Hi, we want a small indoor drone for our toy range: four rotors, guards round the propellers, no camera, flown by kids from eight up in living rooms and sports halls that can be as cold as 5 °C. A contract factory will build it, 100,000 a year, and we need the craft at US$7 or less ex works, without handset or charger. It flies from our existing 2.4 GHz handset and charges from our existing USB lead, which takes one 3.7 V lithium cell with a BT2.0 plug. Kids should be able to charge it without opening anything, but the battery must not come out without a tool. EN 71 and EN 62115 apply.

It has to sit in a 150 x 150 x 50 mm tray, ready to fly. Please aim for 34 g in the air, because light things hurt less and break less. We're promising six minutes of hovering, and the battery paperwork assumes 8.3 W on average. Kids also need to see at a glance which end is the front.

It will hit things. A bump into a wall or a chair leg at 1 m/s must not let the blades touch the guard. If hair or a finger stops a rotor, all the motors have to cut out within half a second. Worse crashes will happen too, and whatever gives way then should be a cheap spare that a parent can change with one small screwdriver, without being able to mix up the propellers.

---

## What the brief turns into

Three cases size the craft: hovering for six minutes on 8.3 W, a 1 m/s bump, and a blocked rotor. Mass drives the first two. My parts add up to about 39 g (motors 12.8, shells 10.1, cell 7.2, guard 4.4, the rest about 5), so I size for 39 g, not the 34 g asked for. The bump then carries ½ × 0.039 kg × (1 m/s)² = 0.02 J.

## Four rotors in a 150 mm tray

| Choice | Taken | Alternative | Why it loses |
|---|---|---|---|
| Rotor size | 58.4 mm propellers on a 65 mm square | 63.5 mm, filling the tray | Hover needs about 8% less ideal power, but guard struts reaching 29 mm instead of 26.5 mm sag (29/26.5)³ = 1.3 times as far under a downward knock |
| Drive | Brushed motors, direct | Brushless motors | 24 power switches instead of 4, against a US$7 craft |
| Frame | Two moulded shells | The circuit board as frame | Lighter, but a 74 mm square board has 4.5 times the area of a 29 x 42 one, and a broken arm scraps all the electronics |
| Guard | One four-lobed ring | Four closed hoops | 940 mm of band instead of 500, about 1.8 g more; on a 65 mm square, 74.8 mm hoops would also overlap |

Neighbouring propellers pass 6.6 mm apart. The craft measures 139.8 x 139.8 x 44.7 mm over the ring.

## Lift from a 7 mm motor

Hovering takes 9.8 g of thrust per rotor. I estimate 16,000 rpm and 0.58 mN m for that. A bought 7 x 20 coreless motor gives 0.7 mN m at 1 A, so no gears are needed. Full throttle is held to 1.5 A, which gives about 21,500 rpm and 1.05 mN m. Thrust rises with speed squared: 39 g × (21.5/16)² = about 70 g, or 1.8 times the weight. Four motors then draw 6 A, and a 250 mAh cell rated at 30C gives 7.5 A.

Thrust on one shaft peaks near 0.17 N. It lifts the coil's disc 0.2 mm against the lower bronze bush. The torque reaction is 1.05 mN m / 3.5 mm = 0.3 N at the can's surface.

The propeller has a 0.95 mm bore, 3.5 mm deep, pressed on a knurled 1 mm shaft. It goes on until the shaft bottoms, which sets its height without a gauge.

## The motor's mount is also the foot

Each motor stands in an open cage under its arm, and the cage's sole is the landing foot. The can's rim rests on three ledges 9 mm above the floor. A central post stops 0.6 mm short of the end cap, so landings do not load the cap's middle.

Four crush ribs in the cage's hoop and six in the upper shell measure 6.75 mm across against the 7 mm can. They have to carry the 0.3 N, or 0.15 N of squeeze a rib at a friction of 0.2; what creep leaves of it must be tested. The upper shell's roof stops the motor from rising.

## A ring that bends before the blades are reached

The band is 1.1 mm thick and 3.4 mm high, and starts 41.3 mm above the floor, over the blades. Between struts it can bend inward without meeting a tip. It also stands 2.5 mm above the propeller hubs when the craft lands upside down.

Only the eight struts stand beside the blades. They are T-sections: the spine is 1.6 mm deep under the blades, where the strut needs stiffness, and 0.45 mm beside them. That leaves 6.5 mm to the tips. A ring 3 mm narrower all round would leave 3.5 mm, and by estimate its struts would reach the blades at about 1 m/s against a flat wall, and at only about 0.7 m/s against a post at a single strut.

The wider ring lets a strut give 6.5 / 3.5 = 1.86 times as far. The strut also reaches 26.5 mm instead of 23.5 mm, which makes it at worst (26.5/23.5)³ = 1.43 times as soft. The speeds therefore rise 1.86 / √1.43 = 1.55 times, to about 1.5 m/s against a wall and 1.1 m/s against a post, as long as the nylon springs back. Moist nylon can be under half as stiff as dry: both speeds must be worked out for it, and the struts stiffened if one falls below 1 m/s.

Two keys per pod drop into notches in the lower shell and share the side load with one screw.

## Shut in, but charged from outside

The cell slides in from the rear under four hooks. A foam pad at its nose, squeezed by 0.9 mm, stops it rattling. A door with two screws closes the bay. The cell's leads leave through a notch in the door and plug into a BT2.0 socket on the rear face, so a child only moves the plug to the charging lead.

The board lies 3 mm above the cell on four columns, with two screws and two pegs. Each motor has one switch and one current shunt. A running motor shows over 2 V per amp (3.1 V / 1.5 A at full throttle). One that takes over 0.7 A at under 1.6 V per amp for 0.2 s is blocked, and all four are cut. Under 0.7 A × 0.9 ohm = 0.63 V, though, a blocked motor never takes 0.7 A: the controller needs a second check for low throttle.

Motor leads climb inside a bowed cage rib and run along the hollow arm, gripped between a rib and the screw tower. They end in plugs pressed in from above.

## What 100,000 a year asks of each piece

| Piece | Material | Process | What it asks of the shape |
|---|---|---|---|
| Upper shell | PP, impact copolymer | Injection moulding, two-plate | Rear ports open at the rim, so no slides |
| Lower shell | PP, impact copolymer | Injection moulding, four slides | Windows under the hooks; slides only for the guard's screw holes |
| Cell door | PP | Injection moulding, two-plate | Draft on the upright plate |
| Guard | PA6 | Injection moulding, four slides | Parting under the band, dipping along the struts |
| Propellers | PP | Injection moulding, two moulds | Each mould runs in light and in dark grey |
| Control board | FR4, four layers | Etched, placed, reflowed | Ears only where columns carry it |
| Cell pad | EVA foam | Die cutting | Flat outline |
| Motors, cell, connectors, switch, lamps, screws | – | Bought | Twelve identical 1.4 x 4 screws |

PP is lighter than ABS, and the impact grade is for crashes in a cold hall. Shell walls are about 0.7 mm; going thinner to save mass would risk short shots. Nylon goes where the knocks land, as it bears about twice what PP does.

## Building and mending

1. Stand the lower shell on its feet and push in the four motors.
2. Screw down the tested board and plug in the motors.
3. Press on the upper shell and drive four screws from below.
4. Lower the guard and drive four screws from outside.
5. Slide in the cell with its pad, fit the door and plug in.
6. Press on the propellers.

The struts run under the blades, so the propellers come off before the guard. One pip under a blade and under its arm means clockwise, two mean anticlockwise. Front propellers are light grey and rear ones dark grey.

## Check against the brief

| Target | Verdict |
|---|---|
| 150 x 150 x 50 mm | Met: 139.8 x 139.8 x 44.7 mm |
| 34 g | Missed: about 39 g. The two shells round the board take 10.1 g of it, and their walls can't safely go thinner. Question to the buyer: will 39 g do? |
| 8.3 W average | To be tested: 2.2 A × 3.7 V = 8.1 W estimated |
| Six minutes | To be tested: 0.925 Wh / 8.1 W = 6.9 min from full to empty, so little reserve, and less in the cold. Six minutes take 88% of the rated charge; if a cold cell gives less, a larger one must go in |
| 1 m/s into a wall | To be tested: about 1.5 m/s estimated |
| 1 m/s into a chair leg | To be tested: about 1.1 m/s estimated at a single strut, so little reserve. The ring leaves 5 mm a side in the tray, but widening it further would make the struts sag more. Bumps at one strut and downward knocks both have to be tested |
| Cut-out within 0.5 s | Missed below 0.63 V at the motor, until the controller gets its second check. Above that it is set to 0.2 s, to be tested |
| Use at 5 °C | To be tested |
| Cheap spares, one screwdriver | To be tested: the guard changes with four screws and the propellers pull off, but crash tests must show that nothing dearer breaks first |
| Propellers not mixed up | Missed: pips and colours guide the parent, but nothing physically blocks a wrong one. The clockwise motors must get a thinner shaft, and their propellers a bore to match, so that a wrong one won't go on or won't hold. Tests must show that the smaller bore, in soft PP, can't be forced onto a 1 mm shaft, and that the thinner shaft grips its own propeller and stays straight in a crash |
| Front visible | Met: light grey front propellers, green nose lamp, red tail lamp |
| Battery needs a tool; charging does not | Met: two screws on the door, plug outside |
| Existing charging lead | Plug and voltage fit; the buyer must confirm that the lead's charging current and polarity suit the 250 mAh cell |
| Existing handset | To be tested |
| EN 71, EN 62115 | To be tested; the rotors stay open above, below and, between the struts, at the sides. Whether the blades can hurt must be worked out; if so, the guard needs a grille |
| 100,000 a year | Not shown: cavities and cycle times must be worked out, as each propeller mould has to yield 200,000 a year |
| US$7 | Not costed: the factory must quote before the moulds are ordered. Brushed motors, a small board, two propeller moulds and one screw size serve it |

A hard crash can still bend the slim guard for good. Full thrust needs 3.1 V at the motors, so the climb weakens as the cell empties.

## Propellers that swap

The model that follows still has one shaft size for all four rotors. That holds up its release, as the motor order depends on it. So does the question about mass, as a no would change what the moulds have to make.

design.py (build123d, millimetres) builds the pieces and their assembly, and ends with product, the parts list, where each made piece names the folder of its shop programs. Its other words: bodies: what moves as one, the first standing still; joins: how the copies of a body hold; joints: a tree, each at 0 in the pose drawn; holds_by: the pair that keeps a setting, or hand, or load; stops: copies that meet at the end of a range; cables: drawn only; order: each copy with the way it comes from, and how far; show: about six seconds of the product at work; yearly: how many are made in a year; spec: the ratings, loads, sizes and flows of such a product; drives: what moves each axis; balances: it walks, flies, swims or balances. Part 1 of 2:

FILE: design.py
"""Nano quadcopter with a one-piece guard ring. The nose points to -y, so the craft's left is +x."""
import functools
import math

from build123d import *


# Rotor axes
PATTERN = 65
DIAGONALS = {"front left": -45, "front right": -135, "rear right": 135, "rear left": 45}
HANDS = {"front left": -1, "front right": 1, "rear right": -1, "rear left": 1}  # 1: anticlockwise from above
ARM = PATTERN / math.sqrt(2)
BLADE_ANGLE = 42

# Mouldings
WALL = 0.7
SKIN = WALL + 0.02  # outer wall of upper shell and door, kept just over the least that fills
DRAFT = 1
RIB_DRAFT = 0.6
SHUT_DRAFT = 3  # where steel shuts on steel
PLAY = 0.1
FIT = 0.2  # between two mouldings, each side

# Upper shell
BODY = 45.5
RIM_Z = 20.6
SHOULDER_Z = 29
DECK_Z = 31.7
ARM_WIDTH = 16.4
ARM_ROOT = 24
ARM_TAPER = 1.8
SHOULDER_FALL = 3.9
CREST_START, CREST_END, CREST_Z, CREST_BLEND = 28.5, 38, 30.7, 50
POD_R, POD_SHOULDER_Z, POD_NECK, POD_TOP_R, POD_TOP_Z, POD_EDGE = 7.7, 27.5, (6.5, 28.8), 6.1, 32.3, 1.2
POD_RECESS_D, POD_BLEND = 7.1, 0.6
CHEVRON_TIP, CHEVRON_LENGTH, CHEVRON_BAR, CHEVRON_HEIGHT, CHEVRON_FLANK = 2, 17, 3.2, 1.1, 1
HOOD_WIDTH = 13
SEAM_ANGLE = 40
SKIRT_END, SKIRT_TOP_Z = ARM - 6.2, 26.9  # the skirt ends inside the cup
SOCKET_Z, SOCKET_BORE, BUSH_HOLE_D = 26, 7.2, 3
GRIP_D, GRIP_RIB, GRIP_LENGTH = 6.75, 0.8, 3  # crush ribs that hold a motor's can at its top and near its middle, 0.1 to 0.35 tight

# Lower shell
FLOOR_Z = RIM_Z - WALL
FLOOR_BEVEL = 25
BELLY_Z, BELLY_CORNER, BELLY_EDGE = 9.4, 13.5, 2.2
SLOT_WIDTH, SLOT_PITCH, SLOT_TOP_Z = 3.6, 7, 15.5
SLOT_END, SLOT_FLOOR_Z = -12, 11
SLOT_SHUT = 14  # the slope on which the mould shuts; the sides have the same three slots
SLOT_BAR_Y = -17.9  # the bar across each outer slot is a full wall thick
VENT_X, VENT_Y, VENT_CORNER = (11.6, 20.2), (-17.5, 14.5), 11
LIP_SPAN, LIP_HEIGHT = (29, 34), 1
GROOVE_SPAN, GROOVE_AT, GROOVE_HEIGHT = (29.5, 33.5), 2.85, 1.8  # a rib grips a motor's two leads against the screw tower
CUP_R, CUP_BACK, CUP_HEEL_Z, CUP_SPUR_Z, CUP_TOP_Z, CUP_BEVEL = 8.9, 7.2, 20.8, 19.2, 29, 0.3
HOOP_R, HOOP_Z = 6, 16
HOOP_BORE, HOOP_LAND = 10.5, 1.8
RIB_WIDTH, RIB_EDGE, RIB_TOP_R, RIB_KNEE_R, RIB_KNEE_Z, SOLE_R = 2.1, 0.45, 6.6, 5.7, 5.6, 0.8
RIB_DEPTH, SOLE, SOLE_BEND = 1.9, 1.5, 2.8
LEAD_RIB_OUTSIDE = [(10.2, FLOOR_Z), (9.2, 11), (7.9, 8.2)]
LEAD_RIB_INSIDE = [(8.4, FLOOR_Z), (7.6, 11.2), (6.5, 8.6), (5.2, 6.7)]
CAGE_CORE, CAGE_CORE_D = 2.7, 4.4  # the room in a cage, across its bars and its middle at the sole
LEDGE_R, LEDGE_WIDTH = 3, 1.4  # three ledges carry the steel rim of a motor's can
POST_D, POST_GAP = 2.2, 0.6  # the post stays clear of the motor's cap
POST_CORE_D, POST_CORE_DEPTH = 1, 3

# Cell bay, open to the rear
BAY_HALF, BAY_FRONT, BAY_TOP_Z = 10.5, -13.1, 18.3
RAIL_HEIGHT, STOP_HEIGHT = 2.6, 6
HOOK_Y, HOOK_LENGTH, HOOK_REACH = (-2, 18.4), 4, 2.2  # four hooks hold the cell down
DOOR_TOP_Z, DOOR_NOTCH, DOOR_NOTCH_Z, DOOR_STRIP = 19.4, 12, 12.9, 2.2

# Hand marks: one pip for clockwise and two for anticlockwise, under each blade and under its arm
PIPS, PIP_D, PIP_HEIGHT, PIP_PITCH = {-1: 1, 1: 2}, 1.2, 0.2, 2.4
BLADE_PIP_AT, ARM_PIP_AT = 6.5, (31.5, 4.6)

# Guard
LOBE_R, WAIST_R = 37.4, 76  # the struts stand 6.5 mm off the blade tips, for a bump against a post
BAND_Z, BAND_HEIGHT, BAND = 41.3, 3.4, 1.1
SWELL, SWELL_R, SWELL_ANGLE = 0.4, 62, 34  # each waist is thicker in the middle, where a knock bends it most
STRUT_ANGLE, STRUT_WIDTH, STRUT_WEB, STRUT_FLARE, STRUT_SETBACK = 54, 3.2, 1, 1.2, 0.2
STRUT_LEAN, STRUT_SLOPE, STRUT_BEND, STRUT_GUSSET_R = 1.5, 11.5, 9.5, 14
SPINE_WIDTH, SPINE_BESIDE_BLADE, SPINE_BEND = 1, 0.45, 8
SPINE_HEIGHT = 1.6
YOKE_R, YOKE_TOP_Z, YOKE_ANGLE = 9, 25.5, 64
YOKE_Z, YOKE_THICK = 22, 1.4
KEY_WIDTH, KEY_Z, KEY_TOP_Z = 2, 23.4, 29.5
PLATE_WIDTH, PLATE_THICK, PLATE_Z, PLATE_TOP_Z, PLATE_CORNER = 7.2, 1.4, 20.2, 28.4, 2
SEAT_Z, SEAT_OVAL, SEAT_FLOOR = 26, (4.4, 3.2), 0.75

# Propeller
HUB_Z, HUB_D, BALL_D, BALL_RISE = 32.5, 4.8, 5.3, 7
BORE_D = 0.95  # the usual press fit on a 1 mm shaft; the knurl bites 0.13 into it
BLADE_RISE, BLADE_EDGE = 6.45, 0.55
AEROFOIL = ((0, 0), (0.04, 0.55), (0.14, 0.9), (0.35, 1), (0.65, 0.92), (0.88, 0.68), (1, 0))  # share of chord, share of crown
BLADE = [(0.5, 1.6, -2, 23, 0.9), (3, 2.9, -3.2, 21, 0.9), (6.5, 3.5, -3.9, 19, 0.85), (11, 3.6, -4.2, 17, 0.8),
         (16, 3.3, -4.2, 15, 0.8), (21, 2.8, -3.9, 14, 0.8), (24.5, 2.3, -3.5, 13, 0.8), (27, 1.7, -2.8, 12, 0.8),
         (28.5, 1.1, -2, 12, 0.8), (29.2, 0.2, -1.1, 12, 0.75)]

# Motor: coreless 720
MOTOR_D, MOTOR_LENGTH, MOTOR_Z = 7, 20, 9
SHAFT_D, SHAFT_OUT = 1, 7
KNURL_D, KNURL_LENGTH, KNURL_TEETH = 1.08, 2.5, 12
CAN_WALL, AIR_GAP, COIL_WALL = 0.3, 0.15, 0.35
CAP_D, CAP_HEIGHT = 6.6, 1.5  # the cap is crimped against a step in the can
SLEEVE_D, SLEEVE_Z, MAGNET_LENGTH, BUSH_D, BUSH_LENGTH = 2.6, 4.6, 13, 2, 1.8
COMMUTATOR_D, COIL_Z, COIL_LENGTH, THRUST_Z = 1.6, 3.4, 15.4, 0.8

# Screws
SCREW_D, PILOT_D, CLEAR_D, BOSS_D = 1.4, 1.1, 1.6, 3
SCREW_LENGTH, SCREW_HEAD, LEAD_IN = 4, (2.5, 0.5), 0.25
TOWER_AT, TOWER_TOP_Z, TOWER_BORE = 31.5, 24, 3.1
GUARD_BOSS_END, GUARD_BOSS_CORE = 5.7, (6.8, 8.1)  # each boss is cored from below

# Board and supply
BOARD_Z, BOARD_THICK = RIM_Z, 0.8
BOARD_WIDTH, BOARD_FRONT, BOARD_REAR, BOARD_EAR, BOARD_NOSE = 23, -10.7, 21.5, 2, (3.4, -20.4)
COLUMN_X, COLUMN_Y = 12.5, (-2, 17)  # four columns beside the bay carry the board
PEG_D, PEG_HOLE, PEG_CORE_D = 1.2, 1.4, 1.6
SOCKET_X, SOCKET_Y, SOCKET_PITCH = 9.1, (-8, 9.6), 1.2  # Molex Pico-EZmate 78171, plugged from above
SOCKET_SIZE, SOCKET_WALL, PLUG_HEIGHT = (4.5, 4.2, 1.4), 0.4, 1.25
INLET_Y, INLET_PITCH, INLET_HOLE = 16.6, 2.5, 1.2  # BT2.0
INLET_SIZE, INLET_MOUTH, INLET_NOSE = (7, 6.2, 3.4), 6, (4, 5, 2.2)
PLUG_GRIP, PLUG_PINCH = 5, 0.04
SWITCH_AT, SWITCH_SIZE, SWITCH_TRAVEL, KNOB = (-7.7, 19.6), (6.7, 2.6, 1.4), 1.5, (1.3, 2.5, 0.8)
SWITCH_PEG_PITCH, SWITCH_PEG_HOLE = 3, 0.9
LAMP_D, LAMP_LENGTH, LAMP_RIM, LAMP_PITCH, LAMP_HOLE, LAMP_LEAD = 3, 5.2, (3.8, 1), 2.54, 0.9, 0.5
NOSE_LAMP_AT, NOSE_LAMP_DROP = (0, -17.8), 2.1  # it hangs behind the middle slot
TAIL_LAMP_AT, TAIL_LAMP_BEND = (7.7, 17), 1.3  # it looks out through the rear wall
ANTENNA_AT, ANTENNA_LENGTH = (4.4, -9.4), 31  # a quarter wave
CELL_SIZE, CELL_Y, CELL_EDGE = (20, 32, 7.5), 5, 1.2  # 752030 pouch with its protection circuit
PAD_SIZE, PAD_THICK, PAD_CORNER = (12, 4.6), 3, 1  # on the cell's nose; squeezed by 30% at the bay's front wall, it presses the cell to the door
MOTOR_LEAD_D, CELL_LEAD_D = 0.6, 1.4  # AWG 28 and 20, thin wall

BOARD_TOP_Z = BOARD_Z + BOARD_THICK
BOARD_SCREWS = [(-COLUMN_X, COLUMN_Y[0]), (COLUMN_X, COLUMN_Y[1])]
BOARD_PEGS = [(-x, y) for x, y in BOARD_SCREWS]
DOOR_SCREWS = [(side * COLUMN_X, COLUMN_Y[1]) for side in (1, -1)]  # one at each end, in the rear columns
INLET_Z = BOARD_TOP_Z + INLET_SIZE[2] / 2
CELL_Z = BELLY_Z + WALL
CELL_FRONT, CELL_REAR = CELL_Y - CELL_SIZE[1] / 2, CELL_Y + CELL_SIZE[1] / 2
MOTOR_TOP_Z = MOTOR_Z + MOTOR_LENGTH
BORE_DEPTH = MOTOR_TOP_Z + SHAFT_OUT - HUB_Z  # a propeller is pressed on until the shaft bottoms
UP = (Align.CENTER, Align.CENTER, Align.MIN)
DOWN = (Align.CENTER, Align.CENTER, Align.MAX)


def tan(angle):
    return math.tan(math.radians(angle))


def facing_down(z):
    return Plane((0, 0, z), x_dir=(1, 0, 0), z_dir=(0, 0, -1))


def arms(radius=0):
    """The four diagonals, x pointing outward."""
    return PolarLocations(radius, 4, start_angle=45)


def on_arm(name, x, y, z):
    """A place along the diagonal of that rotor."""
    return Rot(0, 0, DIAGONALS[name]) * Pos(x, y, z)


def arm_half(x):
    return ARM_WIDTH / 2 - (x - ARM_ROOT) * tan(ARM_TAPER)


def taper_pin(d, z0, z1, draft=RIB_DRAFT):
    """A round pin of diameter d at z0 that widens toward z1."""
    with BuildPart() as pin:
        with BuildSketch(Plane.XZ):
            Polygon((0, z0), (d / 2, z0), (d / 2 + abs(z1 - z0) * tan(draft), z1), (0, z1), align=None)
        revolve(axis=Axis.Z)
    return pin.part


def taper_slab(width, z0, z1, x0, x1, draft=RIB_DRAFT):
    """A slab along x of that width at z0, which widens toward z1."""
    far = width / 2 + abs(z1 - z0) * tan(draft)
    with BuildPart() as slab:
        with BuildSketch(Plane.YZ.offset(x0)):
            Polygon((-width / 2, z0), (width / 2, z0), (far, z1), (-far, z1), align=None)
        extrude(amount=x1 - x0, dir=(1, 0, 0))
    return slab.part


def hand_mark(hand):
    """A row of low pips along x that hang under z = 0."""
    with BuildPart() as mark:
        with GridLocations(PIP_PITCH, 0, PIPS[hand], 1):
            add(taper_pin(PIP_D, -PIP_HEIGHT, PIP_HEIGHT, 30))
    return mark.part


# ---------------------------------------------------------------- upper shell

def arm_skin(inset):
    """One faceted arm along x with its round pod, or with an inset the room in it."""
    low = RIM_Z - 2
    spread = (RIM_Z - low) * tan(DRAFT) - inset
    start = ARM_ROOT - 8
    shoulder = [Vector(x, arm_half(x) - (z - RIM_Z) * tan(DRAFT), z)
                for x, z in ((x, SHOULDER_Z - (x - ARM_ROOT) * tan(SHOULDER_FALL)) for x in (ARM_ROOT, ARM))]
    facet = Plane(shoulder[0], z_dir=(shoulder[1] - shoulder[0]).cross(Vector(0, 1, -1))).offset(-inset)
    other_facet = Plane((facet.origin.X, -facet.origin.Y, facet.origin.Z), z_dir=(facet.z_dir.X, -facet.z_dir.Y, facet.z_dir.Z))
    pod_top = POD_TOP_Z - 1.5 * inset
    pod_shoulder_r = POD_R - (POD_SHOULDER_Z - RIM_Z) * tan(DRAFT)
    with BuildPart() as arm:
        with BuildSketch(Plane.XY.offset(low)):
            Polygon((start, -arm_half(start) - spread), (ARM, -arm_half(ARM) - spread),
                    (ARM, arm_half(ARM) + spread), (start, arm_half(start) + spread), align=None)
        extrude(amount=DECK_Z - inset - low, taper=DRAFT)
        for plane in (facet, other_facet):
            split(bisect_by=plane, keep=Keep.BOTTOM)
        # the crest falls from the deck toward the pod
        with BuildSketch(Plane.XZ) as fall:
            with Locations((0, -inset)):
                Polygon((start, DECK_Z), (CREST_START, DECK_Z), (CREST_END, CREST_Z), (ARM, CREST_Z), (ARM, DECK_Z + 1), (start, DECK_Z + 1), align=None)
            fillet(fall.vertices().sort_by_distance((CREST_START, DECK_Z - inset, 0))[0], CREST_BLEND - inset)
        extrude(amount=ARM_WIDTH, both=True, mode=Mode.SUBTRACT)
        with BuildSketch(Plane.XZ) as pod:
            with Locations((ARM, 0)):
                Polygon((0, low), (POD_R + spread, low), (pod_shoulder_r - inset, POD_SHOULDER_Z - 0.4 * inset),
                        (POD_NECK[0] - inset, POD_NECK[1] - 0.4 * inset), (POD_TOP_R - 0.85 * inset, pod_top), (0, pod_top), align=None)
            fillet(pod.vertices().group_by(Axis.Y)[-1].sort_by(Axis.X)[-1], POD_EDGE - inset)
        revolve(axis=Axis((ARM, 0, 0), (0, 0, 1)))
        # the crest blends into the pod's neck
        if not inset:
            fillet(arm.edges().filter_by(GeomType.CIRCLE).filter_by_position(Axis.Z, CREST_Z - PLAY, CREST_Z + PLAY), POD_BLEND)
    return arm.part


@functools.cache
def upper_skin(inset=0):
    """Deck, hood and arms as one solid, or with an inset the room in them."""
    low, deck = RIM_Z - 2, DECK_Z - inset
    foot = BODY + 2 * (RIM_Z - low) * tan(DRAFT) - 2 * inset
    arm = arm_skin(inset)
    with BuildPart() as skin:
        with BuildSketch(Plane.XY.offset(low)):
            Rectangle(foot, foot)
        extrude(amount=deck - low, taper=DRAFT)
        chamfer(skin.edges().group_by(Axis.Z)[-1], DECK_Z - SHOULDER_Z - inset * (1 - tan(22.5)))
        # the deck's corners give way to the arms
        Box(2 * (ARM_ROOT + 1), 2 * (ARM_ROOT + 1), DECK_Z + 1, rotation=(0, 0, 45), align=UP, mode=Mode.INTERSECT)
        with BuildSketch(Plane.XY.offset(low)):
            with Locations((0, foot / 4)):
                Rectangle(HOOD_WIDTH - 2 * inset, foot / 2)
        extrude(amount=deck - low, taper=DRAFT)
        with arms():
            add(arm)
    return skin.part


def chevron(inset=0):
    """One of the two raised chevrons that make the X on the deck."""
    def outline(grow):
        tip, length, bar = CHEVRON_TIP - grow * math.sqrt(2), CHEVRON_LENGTH + 2 * grow, CHEVRON_BAR + 2 * grow
        run, across = length / math.sqrt(2), bar / math.sqrt(2)
        side = [(tip + run, run), (tip + run + across, run - across)]
        return [(tip, 0), *((x, -y) for x, y in side), (tip + 2 * across, 0), *side[::-1]]
    with BuildPart() as boss:
        for z, grow in ((DECK_Z, CHEVRON_FLANK), (DECK_Z + CHEVRON_HEIGHT, 0)):
            with BuildSketch(Plane.XY.offset(z - inset)):
                Polygon(*outline(grow - 0.4 * inset), align=None)
        loft(ruled=True)
    return boss.part


@functools.cache
def below_skirt(reach=100):
    """All that lies under the upper shell's rim, which climbs toward each pod."""
    rise = SKIRT_TOP_Z - RIM_Z
    top = SKIRT_END + rise / tan(SEAM_ANGLE)
    with BuildPart() as land:
        with Locations((0, 0, SKIRT_TOP_Z)):
            Box(2 * reach, 2 * reach, reach, align=DOWN)
        with BuildSketch(facing_down(SKIRT_TOP_Z)):
            Rectangle(2 * top, 2 * top, rotation=45)
        extrude(amount=rise, taper=90 - SEAM_ANGLE, mode=Mode.SUBTRACT)
    return land.part


@functools.cache
def rear_ports():
    """Notches in the rear wall for the switch's knob, the cell's socket and the tail lamp."""
    gap = FIT + PLAY
    lamp_top = BOARD_TOP_Z + LAMP_RIM[0] / 2 + LAMP_D / 2 + gap
    with BuildPart() as ports:
        with BuildSketch(Plane.XZ.offset(-BODY / 2)):
            for x, width, height in ((SWITCH_AT[0], KNOB[0] + SWITCH_TRAVEL, SWITCH_SIZE[2] + PLAY), (0, INLET_SIZE[1], INLET_SIZE[2] + gap)):
                side = [(width / 2 + gap + PLAY, RIM_Z - 1), (width / 2 + gap, BOARD_TOP_Z + height)]
                Polygon(*((x + u, z) for u, z in side), *((x - u, z) for u, z in side[::-1]), align=None)
            with Locations((TAIL_LAMP_AT[0], lamp_top)):
                SlotOverall(lamp_top - RIM_Z + LAMP_D, LAMP_D + 2 * gap, rotation=90, align=(Align.MAX, Align.CENTER))
        extrude(amount=1.5 * WALL, both=True)
    return ports.part


def screw_boss(face_z, roof_z):
    """A boss that hangs from the roof, its pilot hole cored up to the wall and led in."""
    pilot = PILOT_D / 2
    lean = (roof_z - face_z) * tan(RIB_DRAFT)
    with BuildPart() as boss:
        with BuildSketch(Plane.XZ):
            Polygon((pilot - lean, roof_z + WALL / 3), (pilot, face_z + LEAD_IN), (pilot + LEAD_IN, face_z), (BOSS_D / 2, face_z),
                    (BOSS_D / 2 + 1.2 * lean, roof_z + WALL / 3), align=None)
        revolve(axis=Axis.Z)
    return boss.part


def skirt_notch():
    """Clears the guard screw's boss in the cup, in the pod's frame."""
    with BuildPart() as notch:
        with Locations((POD_R - WALL / 2, 0, SEAT_Z + BOSS_D / 2 + FIT)):
            Box(3 * WALL, BOSS_D + 2 * FIT, BOSS_D / 2, align=DOWN)
    return notch.part


def motor_seat():
    """The bore for the top of a motor, with six crush ribs and a lead-in."""
    with BuildPart() as seat:
        with BuildSketch(Plane.XY.offset(SOCKET_Z)):
            Circle(SOCKET_BORE / 2)
            with PolarLocations(SOCKET_BORE / 2, 6):
                Rectangle(1, GRIP_RIB, mode=Mode.SUBTRACT)
            Circle(GRIP_D / 2)
        extrude(amount=MOTOR_TOP_Z - SOCKET_Z)
        with Locations((0, 0, SOCKET_Z)):
            Cone(MOTOR_D / 2 + 0.3, MOTOR_D / 2 - 0.2, 0.5, align=UP)
            Cylinder(BUSH_HOLE_D / 2, POD_TOP_Z - SOCKET_Z, align=UP)
    return seat.part


@functools.cache
def make_upper_shell():
    skin, room, land, ports, notch = upper_skin(), upper_skin(SKIN), below_skirt(), rear_ports(), skirt_notch()
    boss, hollow = chevron(), chevron(SKIN)
    socket, seat = taper_pin(SOCKET_BORE + 2 * SKIN, SOCKET_Z, POD_TOP_Z - WALL, DRAFT), motor_seat()
    recess = taper_pin(POD_RECESS_D, MOTOR_TOP_Z + SKIN, POD_TOP_Z + 1, DRAFT)
    crest_z = DECK_Z - (DECK_Z - CREST_Z) * (TOWER_AT - CREST_START) / (CREST_END - CREST_START)
    shell_boss = screw_boss(TOWER_TOP_Z, crest_z - SKIN)
    with BuildPart() as shell:
        add(skin)
        add(room, mode=Mode.SUBTRACT)
        add(land, mode=Mode.SUBTRACT)
        with PolarLocations(0, 2):
            add(boss)
            add(hollow, mode=Mode.SUBTRACT)
        # motor sockets
        with arms(ARM):
            add(socket)
            add(recess, mode=Mode.SUBTRACT)
            add(notch, mode=Mode.SUBTRACT)
            add(seat, mode=Mode.SUBTRACT)
        # bosses for the shell screws
        with arms(TOWER_AT):
            add(shell_boss)
        add(ports, mode=Mode.SUBTRACT)
    return shell.part


# ---------------------------------------------------------------- lower shell

@functools.cache
def belly(inset=0):
    """The belly from outside, or with an inset the room in it."""
    with BuildPart() as bay:
        with BuildSketch(facing_down(RIM_Z)):
            RectangleRounded(BODY - 2 * inset, BODY - 2 * inset, BELLY_CORNER - inset)
        extrude(amount=RIM_Z - BELLY_Z - inset, taper=DRAFT)
        fillet(bay.edges().group_by(Axis.Z)[0], BELLY_EDGE - inset)
    return bay.part


def wall_slots():
    """Three round-topped slots in the nose and, like them, in each side. The mould's halves shut on a slope behind them."""
    shut = Plane((0, 2 * WALL - BODY / 2, SLOT_TOP_Z), z_dir=(0, -1, -tan(SLOT_SHUT)))
    with BuildPart() as row:
        with BuildSketch(Plane.XZ.offset(BODY / 2 + 1)):
            with Locations((0, SLOT_TOP_Z)):
                with GridLocations(SLOT_PITCH, 0, 3, 1):
                    SlotOverall(SLOT_TOP_Z - BELLY_Z + SLOT_WIDTH, SLOT_WIDTH, rotation=90, align=(Align.MAX, Align.CENTER))
        extrude(amount=-3 * BELLY_EDGE)
        split(bisect_by=shut)
    with BuildPart() as slots:
        with PolarLocations(0, 3, -90, 180, endpoint=True):
            add(row.part)
    return slots.part


def floor_slots():
    """The nose's slots run on along the floor to the bay; a curved bar crosses each outer one."""
    def run(end, width=SLOT_WIDTH, mode=Mode.ADD):
        with Locations((0, end - BODY / 4)):
            SlotOverall(BODY / 2, width, rotation=90, mode=mode)
    with BuildPart() as slots:
        with BuildSketch(Plane.XY.offset(BELLY_Z - 1)):
            with GridLocations(SLOT_PITCH, 0, 3, 1):
                run(SLOT_END)
            with GridLocations(2 * SLOT_PITCH, 0, 2, 1):
                run(SLOT_BAR_Y + WALL, SLOT_WIDTH + 2 * WALL, Mode.SUBTRACT)
                run(SLOT_BAR_Y)
        extrude(amount=SLOT_FLOOR_Z - BELLY_Z + 1)
    return slots.part


def vents():
    """One opening in the floor on each side of the bay, clear of the front column."""
    inner, outer = VENT_X
    with BuildPart() as openings:
        with BuildSketch(Plane.XY.offset(BELLY_Z - 1)) as plan:
            RectangleRounded(2 * outer, 2 * outer, VENT_CORNER)
            with Locations((inner, VENT_Y[0])):
                Rectangle(outer, VENT_Y[1] - VENT_Y[0], align=Align.MIN, mode=Mode.INTERSECT)
            with Locations((COLUMN_X, COLUMN_Y[0])):
                Circle(BOSS_D / 2 + 2 * FIT, mode=Mode.SUBTRACT)
            fillet(plan.vertices().group_by(Axis.Y)[0] + plan.vertices().group_by(Axis.Y)[-1], 1.5)
            mirror(about=Plane.YZ)
        extrude(amount=WALL + 1 + PLAY)
    return openings.part


def bay_window(x0, x1, y0, y1):
    """What the mould takes from below, up to the hooks; where x is the bay's side, it forms the wall."""
    side, fall = BAY_HALF - PLAY - PLAY / 2, BAY_TOP_Z - BELLY_Z + 1
    with BuildPart() as window:
        for drop in (0, fall):
            shut, wall = drop * tan(SHUT_DRAFT), side + drop * tan(RIB_DRAFT)
            left, right = max(x0 - shut, -wall), min(x1 + shut, wall)
            with BuildSketch(Plane.XY.offset(BAY_TOP_Z - drop)):
                Polygon((left, y0 - shut), (right, y0 - shut), (right, y1 + shut), (left, y1 + shut), align=None)
        loft(ruled=True)
    return window.part


@functools.cache
def belly_openings():
    """Slots and vents, a narrow window under each hook, and the bay's mouth; the door covers the mouth and the rear windows."""
    tip = BAY_HALF - HOOK_REACH
    cuts = [wall_slots(), floor_slots(), vents(), bay_window(-BAY_HALF, BAY_HALF, HOOK_Y[1] + HOOK_LENGTH / 2 - FIT, BODY / 2 + 1)]
    cuts += [bay_window(x0, x1, y - HOOK_LENGTH / 2, y + HOOK_LENGTH / 2) for y in HOOK_Y for x0, x1 in ((tip, BAY_HALF), (-BAY_HALF, -tip))]
    with BuildPart() as openings:
        for cut in cuts:
            add(cut)
    return openings.part


def bay_walls():
    """Two rails that guide the cell, a flat front wall with two ribs to the nose, and the blocks of the four hooks."""
    wall, inner = WALL + 2 * RAIL_HEIGHT * tan(RIB_DRAFT), BODY / 2 - WALL
    stop, foot = WALL + 2 * STOP_HEIGHT * tan(RIB_DRAFT), Plane.XY.offset(CELL_Z)
    tip, back = BAY_HALF - HOOK_REACH, BAY_HALF + WALL + FIT
    with BuildPart() as walls:
        with BuildSketch(foot):
            with Locations((BAY_HALF, BAY_FRONT - stop / 2)):
                Rectangle(wall, inner - BAY_FRONT + stop / 2, align=Align.MIN)
            with Locations((BAY_HALF + wall, inner)):
                Rectangle(2 * wall, inner - HOOK_Y[1], align=Align.MAX)
            with Locations((SLOT_PITCH / 2, BAY_FRONT - stop / 2)):
                Rectangle(wall, inner + BAY_FRONT - stop / 2, align=(Align.CENTER, Align.MAX))
        extrude(amount=RAIL_HEIGHT, taper=RIB_DRAFT)
        with BuildSketch(foot):
            with Locations(*((tip, y) for y in HOOK_Y)):
                Rectangle(back - tip, HOOK_LENGTH, align=(Align.MIN, Align.CENTER))
        extrude(amount=BAY_TOP_Z + WALL - CELL_Z, taper=RIB_DRAFT)
        mirror(about=Plane.YZ)
        with BuildSketch(foot):
            with Locations((0, BAY_FRONT)):
                Rectangle(2 * back, stop, align=(Align.CENTER, Align.MAX))
        extrude(amount=STOP_HEIGHT, taper=RIB_DRAFT)
        chamfer(walls.edges().filter_by_position(Axis.Z, CELL_Z + STOP_HEIGHT - PLAY, CELL_Z + STOP_HEIGHT + PLAY).filter_by(Axis.Y),
                STOP_HEIGHT - RAIL_HEIGHT - FIT)
    return walls.part


def pilot_pin(face_z, end_z):
    """The pilot hole of a screw that goes in at face_z, with its lead-in."""
    lead, pilot = math.copysign(LEAD_IN, end_z - face_z), PILOT_D / 2
    with BuildPart() as pin:
        with BuildSketch(Plane.XZ):
            Polygon((0, face_z), (pilot + LEAD_IN, face_z), (pilot, face_z + lead), (pilot - abs(end_z - face_z) * tan(RIB_DRAFT), end_z), (0, end_z), align=None)
        revolve(axis=Axis.Z)
    return pin.part


@functools.cache
def column_cores():
    """The holes in the columns from below: a pilot for each door screw and under each board screw, and a wider core under the front peg."""
    pilot, core = pilot_pin(BELLY_Z, (BELLY_Z + BOARD_Z) / 2), taper_pin(PEG_CORE_D - FIT, BOARD_Z - WALL, BELLY_Z)
    with BuildPart() as cores:
        with Locations(BOARD_SCREWS[0], *DOOR_SCREWS):
            add(pilot)
        with Locations(BOARD_PEGS[0]):
            add(core)
    return cores.part


def cage_bar(bowed):
    """Two ribs and the sole between them, from outside; the rib toward -x may bow out for the leads."""
    slab, plain = taper_slab(RIB_WIDTH, 0, RIM_Z, -12, 12), [(RIB_TOP_R, FLOOR_Z)]
    with BuildPart() as bar:
        with BuildSketch(Plane.XZ):
            with BuildLine():
                for side, run in ((1, plain), (-1, LEAD_RIB_OUTSIDE if bowed else plain)):
                    points = [(0, FLOOR_Z), *((side * r, z) for r, z in [*run, (RIB_KNEE_R, RIB_KNEE_Z)])]
                    Polyline(*points)
                    TangentArc((side * SOLE_R, 0), points[-1], tangent=(side, 0))
                Line((-SOLE_R, 0), (SOLE_R, 0))
            make_face()
        extrude(amount=RIB_WIDTH, both=True)
        add(slab, mode=Mode.INTERSECT)
        fillet(bar.edges().filter_by(lambda e: abs(e.center().Y) > RIB_EDGE and e.center().Z < FLOOR_Z - PLAY), RIB_EDGE)
    return bar.part


def cage_bar_room(bowed):
    """The room between two ribs. It is wider than they are, and leans on every side, so that the mould's core shuts cleanly in the windows."""
    slab = taper_slab(CAGE_CORE, SOLE, RIM_Z, -12, 12, SHUT_DRAFT)
    top = RIB_TOP_R - RIB_DEPTH
    foot = top - (FLOOR_Z - SOLE) * tan(SHUT_DRAFT)
    knee = (foot + (RIB_KNEE_Z - SOLE) * tan(SHUT_DRAFT), RIB_KNEE_Z)
    plain = [(top + WALL * tan(SHUT_DRAFT), RIM_Z), (foot, SOLE)]
    left = [(LEAD_RIB_INSIDE[0][0] + PLAY, RIM_Z), *LEAD_RIB_INSIDE[1:], knee, plain[1]] if bowed else plain
    with BuildPart() as room:
        with BuildSketch(Plane.XZ) as section:
            Polygon(*plain[::-1], *((-r, z) for r, z in left), align=None)
            fillet(section.vertices().group_by(Axis.Y)[0], SOLE_BEND)
        extrude(amount=2 * CAGE_CORE, both=True)
        add(slab, mode=Mode.INTERSECT)
    return room.part


@functools.cache
def cage_room():
    """The room for a motor and its leads, from the arm's floor down to the foot. Four crush ribs stand in the hoop, the cage's ribs run on
    up it, and each plain rib has a ledge for the can."""
    along, across, bore = cage_bar_room(True), cage_bar_room(False), taper_pin(HOOP_BORE, HOOP_Z, RIM_Z)
    grip, land = (taper_slab(width, RIM_Z + 1, HOOP_Z, MOTOR_D / 4, HOOP_R) for width in (GRIP_RIB, HOOP_LAND))
    middle, plain_ribs = taper_pin(CAGE_CORE_D, SOLE + POST_GAP, HOOP_Z, SHUT_DRAFT), (0, 3, -90, 180)
    lean = (MOTOR_Z - SOLE) * tan(RIB_DRAFT)
    with BuildPart() as ledge:
        with BuildSketch(Plane.XY.offset(SOLE)):
            with Locations((LEDGE_R - lean, 0)):
                Rectangle(RIB_DEPTH, LEDGE_WIDTH + 2 * lean, align=(Align.MIN, Align.CENTER))
        extrude(amount=MOTOR_Z - SOLE, taper=RIB_DRAFT)
    with BuildPart() as room:
        add(bore)
        with PolarLocations(*plain_ribs, endpoint=True):
            add(land, mode=Mode.SUBTRACT)
        add(along)
        add(across, rotation=(0, 0, 90))
        add(middle)
        with PolarLocations(*plain_ribs, endpoint=True):
            add(ledge.part, mode=Mode.SUBTRACT)
        with arms():
            add(grip, mode=Mode.SUBTRACT)
        with BuildSketch(Plane.XZ):
            Polygon((0, HOOP_Z), (GRIP_D / 2, HOOP_Z), (GRIP_D / 2, HOOP_Z + GRIP_LENGTH), (MOTOR_D / 2 + 0.6, RIM_Z), (0, RIM_Z), align=None)
        revolve(axis=Axis.Z)
    return room.part


def cup_blank():
    """A cup's floor and wall with a round edge below: round outward, and running on along both sides of the arm."""
    lean, inner = (CUP_TOP_Z - RIM_Z) * tan(RIB_DRAFT), POD_R + FIT + PLAY

    def section(turn):
        with BuildSketch(Plane.XZ.rotated((0, 0, turn))) as wall:
            with BuildLine():
                Polyline((CUP_R, RIM_Z), (CUP_R - lean, CUP_TOP_Z), (inner + lean, CUP_TOP_Z), (inner, RIM_Z), (0, RIM_Z), (0, FLOOR_Z), (CUP_R - WALL, FLOOR_Z))
                RadiusArc((CUP_R - WALL, FLOOR_Z), (CUP_R, RIM_Z), -WALL - PLAY / 2)
            make_face()
        return wall.sketch
    with BuildPart() as blank:
        revolve(section(-90), axis=Axis.Z, revolution_arc=180)
        for side in (1, -1):
            extrude(section(side * 90), amount=CUP_BACK, dir=(-1, 0, 0))
        # a spur under each side wall runs down toward the body
        with BuildPart():
            with BuildSketch(Plane.XZ):
                Polygon((0, RIM_Z), (-CUP_BACK, RIM_Z), (-CUP_BACK, CUP_SPUR_Z), align=None)
            extrude(amount=CUP_R, both=True)
            with BuildSketch(Plane.YZ):
                for side in (1, -1):
                    Polygon((side * CUP_R, RIM_Z), (side * inner, RIM_Z), (side * (inner + PLAY / 2), CUP_SPUR_Z), (side * (CUP_R - PLAY), CUP_SPUR_Z), align=None)
            extrude(amount=CUP_BACK, both=True, mode=Mode.INTERSECT)
    return blank.part


@functools.cache
def pod():
    """One cup with its cage, about the motor's axis, x pointing outward."""
    blank, along, across = cup_blank(), cage_bar(True), cage_bar(False)
    hoop = taper_pin(2 * HOOP_R, HOOP_Z, FLOOR_Z, DRAFT)
    notch = taper_slab(KEY_WIDTH + 2 * FIT, KEY_Z - FIT, CUP_TOP_Z + 1, POD_R - 1, CUP_R + 1)
    boss = taper_slab(BOSS_D, SEAT_Z + BOSS_D / 2, RIM_Z, GUARD_BOSS_END - 1, CUP_R + 1)
    lean = tan(RIB_DRAFT)
    boss_top, face = SEAT_Z + BOSS_D / 2, YOKE_R + (YOKE_TOP_Z - RIM_Z) * lean
    slope = Plane((-CUP_BACK, 0, CUP_HEEL_Z), z_dir=(-tan(SEAM_ANGLE), 0, 1))
    with BuildPart() as cup:
        add(blank)
        split(bisect_by=slope, keep=Keep.BOTTOM)
        # a bevel marks the seam along the sloping rim
        rim = cup.faces().filter_by(slope).edges()
        chamfer(rim.filter_by(lambda e: e.length > 2 and math.hypot(max((e @ 0.5).X, 0), (e @ 0.5).Y) > CUP_R - WALL / 2), CUP_BEVEL)
        with PolarLocations(0, 2, -STRUT_ANGLE, 2 * STRUT_ANGLE, endpoint=True):
            add(notch, mode=Mode.SUBTRACT)
        # the boss for the guard's screw, with a flat seat outside
        with BuildPart():
            with BuildSketch(Plane.XZ):
                Polygon((GUARD_BOSS_END, RIM_Z), (face, RIM_Z), (face - (boss_top - RIM_Z) * lean, boss_top),
                        (GUARD_BOSS_END + (boss_top - RIM_Z) * lean, boss_top), align=None)
            extrude(amount=BOSS_D, both=True)
            add(boss, mode=Mode.INTERSECT)
        add(hoop)
        add(along)
        add(across, rotation=(0, 0, 90))
    return cup.part


def guard_pilot():
    """The pilot hole of a guard screw, right through its boss, in the pod's frame."""
    depth = YOKE_R - GUARD_BOSS_END + FIT
    with BuildPart() as hole:
        with Locations(Plane.YZ.offset(YOKE_R - depth) * Location((0, SEAT_Z))):
            Cylinder(PILOT_D / 2, depth + 1, align=UP)
            with Locations((0, 0, depth - 2 * LEAD_IN)):
                Cone(PILOT_D / 2 - LEAD_IN, PILOT_D / 2 + 2 * LEAD_IN, 3 * LEAD_IN, align=UP)
    return hole.part


def guard_boss_core():
    """The pocket under a guard screw's boss, in the pod's frame."""
    inner, outer = GUARD_BOSS_CORE
    with BuildPart() as core:
        with BuildSketch(facing_down(SEAT_Z - PILOT_D / 2 - WALL)):
            with Locations(((inner + outer) / 2, 0)):
                Rectangle(outer - inner, BOSS_D - 2 * WALL)
        extrude(amount=SEAT_Z - FLOOR_Z, taper=-RIB_DRAFT)
    return core.part


@functools.cache
def tower_bore():
    """Counterbore and clearance hole of a shell screw."""
    with BuildPart() as bore:
        add(taper_pin(TOWER_BORE, TOWER_TOP_Z - WALL, FLOOR_Z - 1))
        with Locations((0, 0, TOWER_TOP_Z)):
            Cylinder(CLEAR_D / 2, WALL, align=DOWN)
    return bore.part


@functools.cache
def make_lower_shell():
    bay, bay_room, openings, walls = belly(), belly(WALL), belly_openings(), bay_walls()
    cup, motor_room, post = pod(), cage_room(), taper_pin(POST_D, MOTOR_Z - POST_GAP, SOLE / 2)
    tower, bore, pilot, pocket = taper_pin(TOWER_BORE + 2 * WALL, TOWER_TOP_Z, RIM_Z), tower_bore(), guard_pilot(), guard_boss_core()
    column, cores, board_pilot = taper_pin(2 * SCREW_D, BOARD_Z, CELL_Z), column_cores(), pilot_pin(BOARD_Z, (BELLY_Z + BOARD_Z) / 2)
    marks = {hand: hand_mark(hand) for hand in PIPS}
    start, end = ARM_ROOT - 4, ARM - CUP_BACK + 1
    with BuildPart() as shell:
        add(bay)
        with BuildSketch(facing_down(RIM_Z)):
            with arms():
                Polygon((start, -arm_half(start)), (end, -arm_half(end)), (end, arm_half(end)), (start, arm_half(start)), align=None)
        extrude(amount=WALL, taper=FLOOR_BEVEL)
        add(bay_room, mode=Mode.SUBTRACT)
        add(walls)
        # columns for the board, two with pilots and two with pegs
        with Locations(*BOARD_SCREWS, *BOARD_PEGS):
            add(column)
        with Locations(*BOARD_SCREWS):
            add(board_pilot, mode=Mode.SUBTRACT)
        with Locations(*((x, y, BOARD_Z) for x, y in BOARD_PEGS)):
            Cylinder(PEG_D / 2, BOARD_THICK, align=UP)
        with Locations(*((x, y, BOARD_TOP_Z) for x, y in BOARD_PEGS)):
            Cone(PEG_D / 2, PEG_D / 2 - LEAD_IN, 0.4, align=UP)
        add(cores, mode=Mode.SUBTRACT)
        add(openings, mode=Mode.SUBTRACT)
        with arms(ARM):
            add(cup)
            add(motor_room, mode=Mode.SUBTRACT)
            add(post)
            add(pilot, mode=Mode.SUBTRACT)
            add(pocket, mode=Mode.SUBTRACT)
            Cylinder(POST_CORE_D / 2, POST_CORE_DEPTH, align=UP, mode=Mode.SUBTRACT)
        # a rib for the leads on each arm's floor, and the mark of its rotor's hand under it
        with BuildSketch(Plane.XY.offset(RIM_Z)):
            with Locations(*(on_arm(name, TOWER_AT, -hand * (GROOVE_AT + MOTOR_LEAD_D + (WALL + PLAY) / 2), 0) for name, hand in HANDS.items())):
                Rectangle(GROOVE_SPAN[1] - GROOVE_SPAN[0], WALL + PLAY)
        extrude(amount=GROOVE_HEIGHT, taper=DRAFT)
        for name, hand in HANDS.items():
            with Locations(on_arm(name, ARM_PIP_AT[0], hand * ARM_PIP_AT[1], FLOOR_Z)):
                add(marks[hand])
        with arms(TOWER_AT):
            add(tower)
            add(bore, mode=Mode.SUBTRACT)
        # lips that locate the upper shell
        with BuildSketch(Plane.XY.offset(RIM_Z)):
            middle = sum(LIP_SPAN) / 2
            with arms(middle):
                with Locations(*(Location((0, side * (arm_half(middle) - SKIN - FIT - WALL / 2)), -side * ARM_TAPER) for side in (1, -1))):
                    Rectangle(LIP_SPAN[1] - LIP_SPAN[0], WALL)
        extrude(amount=LIP_HEIGHT, taper=5)
    return shell.part


@functools.cache
def make_cell_door():
    """A plate that slides up behind the rear wall and closes the bay. Its foot lies under the belly, with a screw at each end."""
    half, thick = BAY_HALF - FIT - FIT, WALL + 2 * (DOOR_TOP_Z - BELLY_Z) * tan(RIB_DRAFT)
    back, inner, front = CELL_REAR + thick, BAY_HALF - HOOK_REACH - 1, COLUMN_Y[1] - BOARD_EAR
    side = [(inner, back - DOOR_STRIP), (inner, front), (COLUMN_X + BOARD_EAR, front), (COLUMN_X + BOARD_EAR, back - DOOR_STRIP), (BAY_HALF + 1, back)]
    notch = taper_slab(DOOR_NOTCH, DOOR_NOTCH_Z, DOOR_TOP_Z, -thick, 2 * thick, SHUT_DRAFT)
    with BuildPart() as door:
        with BuildSketch(facing_down(BELLY_Z).rotated((0, 0, 180))) as foot:
            Polygon(*side, *((-x, y) for x, y in side[::-1]), align=None)
            fillet(foot.vertices(), 1)
        extrude(amount=SKIN, taper=DRAFT)
        with BuildSketch(Plane.XY.offset(BELLY_Z)):
            with Locations((0, CELL_REAR)):
                Rectangle(2 * half, thick, align=(Align.CENTER, Align.MIN))
        extrude(amount=DOOR_TOP_Z - BELLY_Z, taper=RIB_DRAFT)
        chamfer(door.edges().group_by(Axis.Z)[-1].filter_by(Axis.Y), 0.6)
        with Locations((0, CELL_REAR, 0)):
            add(notch, rotation=(0, 0, 90), mode=Mode.SUBTRACT)
        with Locations(*((x, y, BELLY_Z) for x, y in DOOR_SCREWS)):
            Cylinder(CLEAR_D / 2, SKIN, align=DOWN, mode=Mode.SUBTRACT)
    return door.part


# ---------------------------------------------------------------- guard

def strut_line(depth, upright=None):
    """Top, knee and foot (radius, z) of a strut, that far in from its outer face; its upright part may have a depth of its own."""
    slope, lean = tan(STRUT_SLOPE), tan(STRUT_LEAN)
    foot_r = YOKE_R + BAND
    top_r, foot_z = LOBE_R - STRUT_SETBACK - (upright or depth), YOKE_TOP_Z + (depth - STRUT_WEB) * math.hypot(1, slope)
    knee_z = (foot_z + (top_r - BAND_Z * lean - foot_r) * slope) / (1 - lean * slope)
    return (top_r, BAND_Z), (top_r - (BAND_Z - knee_z) * lean, knee_z), (foot_r, foot_z)


def strut_section(points, bends):
    """A section through the motor's axis; bends gives each knee its radius."""
    with BuildSketch(Plane.XZ) as section:
        Polygon(*points, align=None)
        for knee, radius in bends.items():
            fillet(section.vertices().sort_by_distance((*knee, 0))[0], radius)
    return section.sketch


def strut():
    """A T-section strut along x with its key, about the motor's axis. Its spine is deep where it bends, and low beside the blades."""
    outer, inner, middle = strut_line(0), strut_line(STRUT_WEB), strut_line(STRUT_WEB / 2)
    crest = strut_line(STRUT_WEB + SPINE_HEIGHT, STRUT_WEB + SPINE_BESIDE_BLADE)
    gusset = (STRUT_GUSSET_R, outer[2][1] + (STRUT_GUSSET_R - outer[2][0]) * tan(STRUT_SLOPE))
    heel = YOKE_R + BAND / 3
    flat = strut_section([*outer[:2], gusset, (heel, KEY_Z - FIT), (heel, YOKE_TOP_Z), *inner[::-1]], {outer[1]: STRUT_BEND, inner[1]: STRUT_BEND - STRUT_WEB})
    top = BAND_Z + BAND_HEIGHT
    spine = strut_section([(middle[0][0], top - PLAY), *middle, (YOKE_R, middle[2][1]), (YOKE_R, crest[2][1]), *crest[::-1],
                           (LOBE_R - BAND - SPINE_BESIDE_BLADE / 2, top - PLAY)], {middle[1]: STRUT_BEND - STRUT_WEB / 2, crest[1]: SPINE_BEND})
    spine_slab = taper_slab(SPINE_WIDTH - (top - KEY_Z) * tan(RIB_DRAFT), top + 1, KEY_Z, 0, LOBE_R + 1)
    wide, narrow = STRUT_WIDTH / 2, STRUT_WIDTH / 2 - (BAND_Z - KEY_Z) * tan(RIB_DRAFT)
    with BuildPart() as one:
        with BuildPart():
            extrude(flat, amount=STRUT_WIDTH + STRUT_FLARE, both=True)
            with BuildSketch(Plane.YZ):
                with BuildLine():
                    Polyline((0, KEY_Z - 1), (narrow, KEY_Z - 1), (wide, BAND_Z - STRUT_FLARE))
                    RadiusArc((wide, BAND_Z - STRUT_FLARE), (wide + STRUT_FLARE, BAND_Z), 1.3 * STRUT_FLARE)
                    Polyline((wide + STRUT_FLARE, BAND_Z), (wide + STRUT_FLARE, top), (0, top))
                    mirror(about=Plane.YZ)
                make_face()
            extrude(amount=LOBE_R + 1, dir=(1, 0, 0), mode=Mode.INTERSECT)
        with BuildPart():
            extrude(spine, amount=SPINE_WIDTH, both=True)
            add(spine_slab, mode=Mode.INTERSECT)
        for plane, height, draft in ((Plane.XY.offset(YOKE_TOP_Z), KEY_TOP_Z - YOKE_TOP_Z, DRAFT), (facing_down(YOKE_TOP_Z), YOKE_TOP_Z - KEY_Z, 3)):
            with BuildSketch(plane):
                with Locations((POD_R + PLAY, 0)):
                    Rectangle(YOKE_R + 0.3 - POD_R - PLAY, KEY_WIDTH, align=(Align.MIN, Align.CENTER))
            extrude(amount=height, taper=draft)
        chamfer(one.edges().filter_by_position(Axis.Z, KEY_TOP_Z - 0.01, KEY_TOP_Z + 0.01).sort_by(Axis.X)[-1], 0.7)
    return one.part


@functools.cache
def screw_seat(reach=3):
    """The oval recess and clearance hole of a guard screw, in the pod's frame."""
    with BuildPart() as seat:
        with BuildSketch(Plane.YZ.offset(YOKE_R + SEAT_FLOOR)):
            with Locations((0, SEAT_Z)):
                SlotOverall(*SEAT_OVAL)
        extrude(amount=reach)
        with Locations(Plane.YZ.offset(YOKE_R - PLAY) * Location((0, SEAT_Z))):
            Cylinder(CLEAR_D / 2, SEAT_FLOOR + PLAY, align=UP)
    return seat.part


def yoke():
    """Two struts, the arc that joins them round the cup, and the plate with the screw's seat."""
    leg, seat = strut(), screw_seat()
    up, down = (PLATE_TOP_Z - YOKE_TOP_Z) * tan(RIB_DRAFT), (YOKE_TOP_Z - PLATE_Z) * tan(RIB_DRAFT)
    half, face = PLATE_WIDTH / 2, YOKE_R + PLATE_THICK
    with BuildPart() as part:
        with BuildSketch(Plane.YZ.offset(YOKE_R - 1)) as outline:
            Polygon((half - down, PLATE_Z), (half, YOKE_TOP_Z), (half - up, PLATE_TOP_Z),
                    (up - half, PLATE_TOP_Z), (-half, YOKE_TOP_Z), (down - half, PLATE_Z), align=None)
            fillet(outline.vertices().group_by(Axis.Y)[0], PLATE_CORNER)
            fillet(outline.vertices().group_by(Axis.Y)[-1], PLATE_CORNER / 3)
        extrude(amount=PLATE_THICK + 2)
        with BuildSketch(Plane.XZ):
            Polygon((YOKE_R + down, PLATE_Z), (face - down, PLATE_Z), (face, YOKE_TOP_Z), (face - up, PLATE_TOP_Z),
                    (YOKE_R + up, PLATE_TOP_Z), (YOKE_R, YOKE_TOP_Z), align=None)
        extrude(amount=PLATE_WIDTH, both=True, mode=Mode.INTERSECT)
        for side in (1, -1):
            with BuildSketch(Plane.XZ.rotated((0, 0, side * YOKE_ANGLE))):
                Polygon((YOKE_R + PLAY, YOKE_Z), (YOKE_R + YOKE_THICK - PLAY / 2, YOKE_Z), (YOKE_R + YOKE_THICK, YOKE_TOP_Z), (YOKE_R, YOKE_TOP_Z), align=None)
            revolve(axis=Axis((0, 0, 0), (0, 0, -side)), revolution_arc=YOKE_ANGLE - 15)
        with PolarLocations(0, 2, -STRUT_ANGLE, 2 * STRUT_ANGLE, endpoint=True):
            add(leg)
        add(seat, mode=Mode.SUBTRACT)
    return part.part


def band_arc(radius, angle, thick=BAND):
    """An arc of the band about z, centred on x; radius is that of its larger side."""
    lean = BAND_HEIGHT * tan(DRAFT)
    with BuildPart() as arc:
        with BuildSketch(Plane.XZ.rotated((0, 0, -angle / 2))):
            Polygon((radius - thick, BAND_Z), (radius, BAND_Z), (radius - lean, BAND_Z + BAND_HEIGHT),
                    (radius - thick + lean, BAND_Z + BAND_HEIGHT), align=None)
        revolve(axis=Axis.Z, revolution_arc=angle)
    return arc.part


def waist_arc():
    """Half the angle of a waist, and how far out its centre lies."""
    turn = math.degrees(math.asin(PATTERN / 2 / (LOBE_R + WAIST_R)))
    return turn, PATTERN / 2 * (1 + 1 / tan(turn))


@functools.cache
def make_guard():
    turn, waist_at = waist_arc()
    lobe, waist, hanger = band_arc(LOBE_R, 90 + 2 * turn), band_arc(WAIST_R + BAND, 2 * turn), yoke()
    swell = band_arc(SWELL_R, SWELL_ANGLE, WALL)
    with BuildPart() as guard:
        with arms(ARM):
            add(lobe)
        with PolarLocations(waist_at, 4):
            add(waist, rotation=(0, 0, 180))
        with PolarLocations(waist_at - WAIST_R - BAND - SWELL + SWELL_R, 4):
            add(swell, rotation=(0, 0, 180))
        with arms(ARM):
            add(hanger)
    return guard.part


# ---------------------------------------------------------------- propellers

def blade():
    """One anticlockwise blade along x: flat below, thickest toward the leading edge."""
    with BuildPart() as one:
        for r, lead, trail, pitch, thick in BLADE:
            def at(share, lift):
                y = lead + (trail - lead) * share
                return y, BLADE_RISE + y * tan(pitch) + lift
            edge, crown = BLADE_EDGE / 2, thick - BLADE_EDGE
            with BuildSketch(Plane.YZ.offset(r)):
                with BuildLine():
                    Polyline(at(0, edge), at(0, -edge), at(1, -edge), at(1, edge))
                    Spline(*(at(s, edge + crown * h) for s, h in AEROFOIL))
                make_face()
        loft()
    return one.part


def propeller(hand):
    """An anticlockwise propeller that bears the mark of that hand."""
    wing, stem, mark = blade(), taper_pin(HUB_D - 2 * BALL_RISE * tan(RIB_DRAFT), 0, BALL_RISE), hand_mark(hand)
    pitch = next(row[3] for row in BLADE if row[0] >= BLADE_PIP_AT)
    with BuildPart() as prop:
        add(stem)
        with Locations((0, 0, BALL_RISE)):
            Sphere(BALL_D / 2, rotation=(0, 0, 90))
        with PolarLocations(0, 2):
            add(wing)
            with Locations(Pos(BLADE_PIP_AT, 0, BLADE_RISE - BLADE_EDGE / 2) * Rot(pitch, 0, 0)):
                add(mark)
        Cylinder(BORE_D / 2, BORE_DEPTH, align=UP, mode=Mode.SUBTRACT)
        Cone(BORE_D / 2 + 0.3, BORE_D / 2 - 0.1, 0.4, align=UP, mode=Mode.SUBTRACT)
    return prop.part


@functools.cache
def make_propeller_ccw():
    return propeller(1)

@functools.cache
def make_propeller_cw():
    other = propeller(-1)
    with BuildPart() as prop:
        add(other)
        mirror(about=Plane.XZ, mode=Mode.REPLACE)
    return prop.part


# ---------------------------------------------------------------- board and pad

def board_outline():
    """A rectangle with an ear over each column, and a nose that carries the front lamp."""
    x, ear, (nose_width, nose_y) = BOARD_WIDTH / 2, COLUMN_X + BOARD_EAR, BOARD_NOSE
    flank, flat, (front, rear) = (ear - x) / 3, 0.7 * BOARD_EAR, COLUMN_Y
    side = [(nose_width / 2, nose_y), (nose_width / 2, BOARD_FRONT - 1), (nose_width / 2 + 1, BOARD_FRONT), (x, BOARD_FRONT),
            (x, front - flat - flank), (ear, front - flat), (ear, front + flat), (x, front + flat + flank),
            (x, rear - flat - flank), (ear, rear - flat), (ear, rear + BOARD_EAR), (ear + rear + BOARD_EAR - BOARD_REAR, BOARD_REAR)]
    return side + [(-u, v) for u, v in side[::-1]]


def make_board():
    with BuildPart() as board:
        with BuildSketch():
            Polygon(*board_outline(), align=None)
            with Locations(*BOARD_SCREWS):
                Circle(CLEAR_D / 2, mode=Mode.SUBTRACT)
            with Locations(*BOARD_PEGS):
                Circle(PEG_HOLE / 2, mode=Mode.SUBTRACT)
            for at, turn, pitch, hole in (((0, INLET_Y), 0, INLET_PITCH, INLET_HOLE), (SWITCH_AT, 0, SWITCH_PEG_PITCH, SWITCH_PEG_HOLE),
                                          (TAIL_LAMP_AT, 0, LAMP_PITCH, LAMP_HOLE), (NOSE_LAMP_AT, 90, LAMP_PITCH, LAMP_HOLE)):
                with Locations(Location(at, turn)):
                    with GridLocations(pitch, 0, 2, 1):
                        Circle(hole / 2, mode=Mode.SUBTRACT)
            with Locations(ANTENNA_AT):
                Circle(MOTOR_LEAD_D / 2, mode=Mode.SUBTRACT)
        extrude(amount=BOARD_THICK)
    return board.part


def make_cell_pad():
    with BuildPart() as pad:
        with BuildSketch():
            RectangleRounded(*PAD_SIZE, PAD_CORNER)
        extrude(amount=PAD_THICK)
    return pad.part


# ---------------------------------------------------------------- bought parts

def turned(*points):
    with BuildPart() as part:
        with BuildSketch(Plane.XZ):
            Polygon(*points, align=None)
        revolve(axis=Axis.Z)
    return part.part


def make_motor_can():
    """The drawn can with the sleeve that carries magnet and bushes."""
    r, top = MOTOR_D / 2, MOTOR_LENGTH
    return turned((r - CAN_WALL, CAP_HEIGHT), (CAP_D / 2, CAP_HEIGHT), (CAP_D / 2, 0), (r, 0), (r, top - CAN_WALL), (r - CAN_WALL, top), (BUSH_D / 2, top),
                  (BUSH_D / 2, SLEEVE_Z), (SLEEVE_D / 2, SLEEVE_Z), (SLEEVE_D / 2, top - 0.5), (r - CAN_WALL, top - 0.5))


def make_motor_magnet():
    r = MOTOR_D / 2 - CAN_WALL - COIL_WALL - 2 * AIR_GAP
    return turned((SLEEVE_D / 2, 0), (r, 0), (r, MAGNET_LENGTH), (SLEEVE_D / 2, MAGNET_LENGTH))


def make_motor_bush():
    r = SHAFT_D / 2 + 0.015
    return turned((r, 0), (BUSH_D / 2, 0), (BUSH_D / 2, BUSH_LENGTH), (r, BUSH_LENGTH))


def make_motor_brush_cap():
    with BuildPart() as cap:
        Cylinder(CAP_D / 2, CAP_HEIGHT, align=UP)
        with Locations((0, 0, THRUST_Z)):
            Cylinder(COMMUTATOR_D / 2 + 0.4, CAP_HEIGHT, align=UP, mode=Mode.SUBTRACT)
        for side in (1, -1):
            with Locations((side * 2.1, side * 1.2, CAP_HEIGHT)):
                Box(0.9, 0.9, 1.2, align=UP)
            with Locations((side * 0.6, side * (COMMUTATOR_D / 2 + 0.12), CAP_HEIGHT + 0.4)):
                Box(2.6, 0.2, 0.7, align=UP)
    return cap.part


def make_motor_shaft():
    r, end, edge = SHAFT_D / 2, MOTOR_LENGTH + SHAFT_OUT, 0.2
    plain = turned((0, THRUST_Z), (r - edge, THRUST_Z), (r, THRUST_Z + edge), (r, end - edge), (r - edge, end), (0, end))
    with BuildPart() as shaft:
        add(plain)
        with BuildSketch(facing_down(end - 2 * edge)):
            with PolarLocations(KNURL_D / 2 - 0.1, KNURL_TEETH):
                RegularPolygon(0.1, 4)
        extrude(amount=KNURL_LENGTH)
    return shaft.part


def make_motor_coil():
    """The commutator and the self-supporting coil cup."""
    shaft, ring, coil, disc = SHAFT_D / 2, COMMUTATOR_D / 2, MOTOR_D / 2 - CAN_WALL - AIR_GAP, SLEEVE_Z - 0.2
    return turned((shaft, CAP_HEIGHT), (ring, CAP_HEIGHT), (ring, COIL_Z), (coil, COIL_Z), (coil, COIL_Z + COIL_LENGTH),
                  (coil - COIL_WALL, COIL_Z + COIL_LENGTH), (coil - COIL_WALL, disc), (shaft, disc))


def motor_plug_body(grow=0):
    """The plug's block with its key, standing on the socket's floor; its leads leave toward +x."""
    length, width = SOCKET_SIZE[0] - 2 * SOCKET_WALL, SOCKET_SIZE[1] - 2 * SOCKET_WALL
    with BuildPart() as body:
        with BuildSketch(Plane.XY.offset(SOCKET_WALL)):
            Rectangle(length, width + grow)
            with Locations((length / 2, 0)):
                Rectangle(2 * SOCKET_WALL, 2 * SOCKET_PITCH)
        extrude(amount=PLUG_HEIGHT)
    return body.part


def make_motor_socket():
    pocket = motor_plug_body()
    with BuildPart() as socket:
        Box(*SOCKET_SIZE, align=UP)
        add(pocket, mode=Mode.SUBTRACT)
    return socket.part


def make_motor_plug():
    return motor_plug_body(PLUG_PINCH)


def inlet_nose(grow=0):
    """The cell plug's nose behind x = 0, keyed by two chamfers."""
    with BuildPart() as nose:
        Box(INLET_NOSE[0], INLET_NOSE[1] + grow, INLET_NOSE[2], align=(Align.MAX, Align.CENTER, Align.CENTER))
        chamfer(nose.edges().filter_by(Axis.X).group_by(Axis.Z)[-1], INLET_NOSE[2] / 3)
    return nose.part


def make_cell_socket():
    """A right-angle socket on two through pins at x = 0, its mouth toward +x."""
    nose = inlet_nose()
    with BuildPart() as socket:
        with Locations((INLET_MOUTH, 0, INLET_SIZE[2] / 2)):
            Box(*INLET_SIZE, align=(Align.MAX, Align.CENTER, Align.CENTER))
            add(nose, mode=Mode.SUBTRACT)
        with GridLocations(0, INLET_PITCH, 1, 2):
            Cylinder(INLET_HOLE / 2 - PLAY, BOARD_THICK + 0.6, align=DOWN)
    return socket.part


def make_cell_plug():
    nose = inlet_nose(PLUG_PINCH)
    with BuildPart() as plug:
        add(nose)
        Box(PLUG_GRIP, INLET_SIZE[1] - 2 * PLAY, INLET_SIZE[2] - 2 * FIT, align=(Align.MIN, Align.CENTER, Align.CENTER))
    return plug.part


def make_cell():
    with BuildPart() as cell:
        Box(*CELL_SIZE, align=UP)
        fillet(cell.edges(), CELL_EDGE)
    return cell.part


def make_switch_case():
    with BuildPart() as case:
        Box(*SWITCH_SIZE, align=UP)
        with GridLocations(SWITCH_PEG_PITCH, 0, 2, 1):
            Cylinder(SWITCH_PEG_HOLE / 2 - PLAY, 0.5, align=DOWN)
        with Locations((0, 0, SWITCH_SIZE[2] / 2)):
            Box(3 + SWITCH_TRAVEL, 1.6, KNOB[2] + PLAY, mode=Mode.SUBTRACT)
            Box(KNOB[0] + SWITCH_TRAVEL + 2 * PLAY, SWITCH_SIZE[1], KNOB[2] + PLAY, align=(Align.CENTER, Align.MIN, Align.CENTER), mode=Mode.SUBTRACT)
    return case.part


def make_switch_slider():
    with BuildPart() as slider:
        Box(3, 1.6 - PLAY, KNOB[2])
        Box(KNOB[0], SWITCH_SIZE[1] / 2 + KNOB[1], KNOB[2], align=(Align.CENTER, Align.MIN, Align.CENTER))
    return slider.part
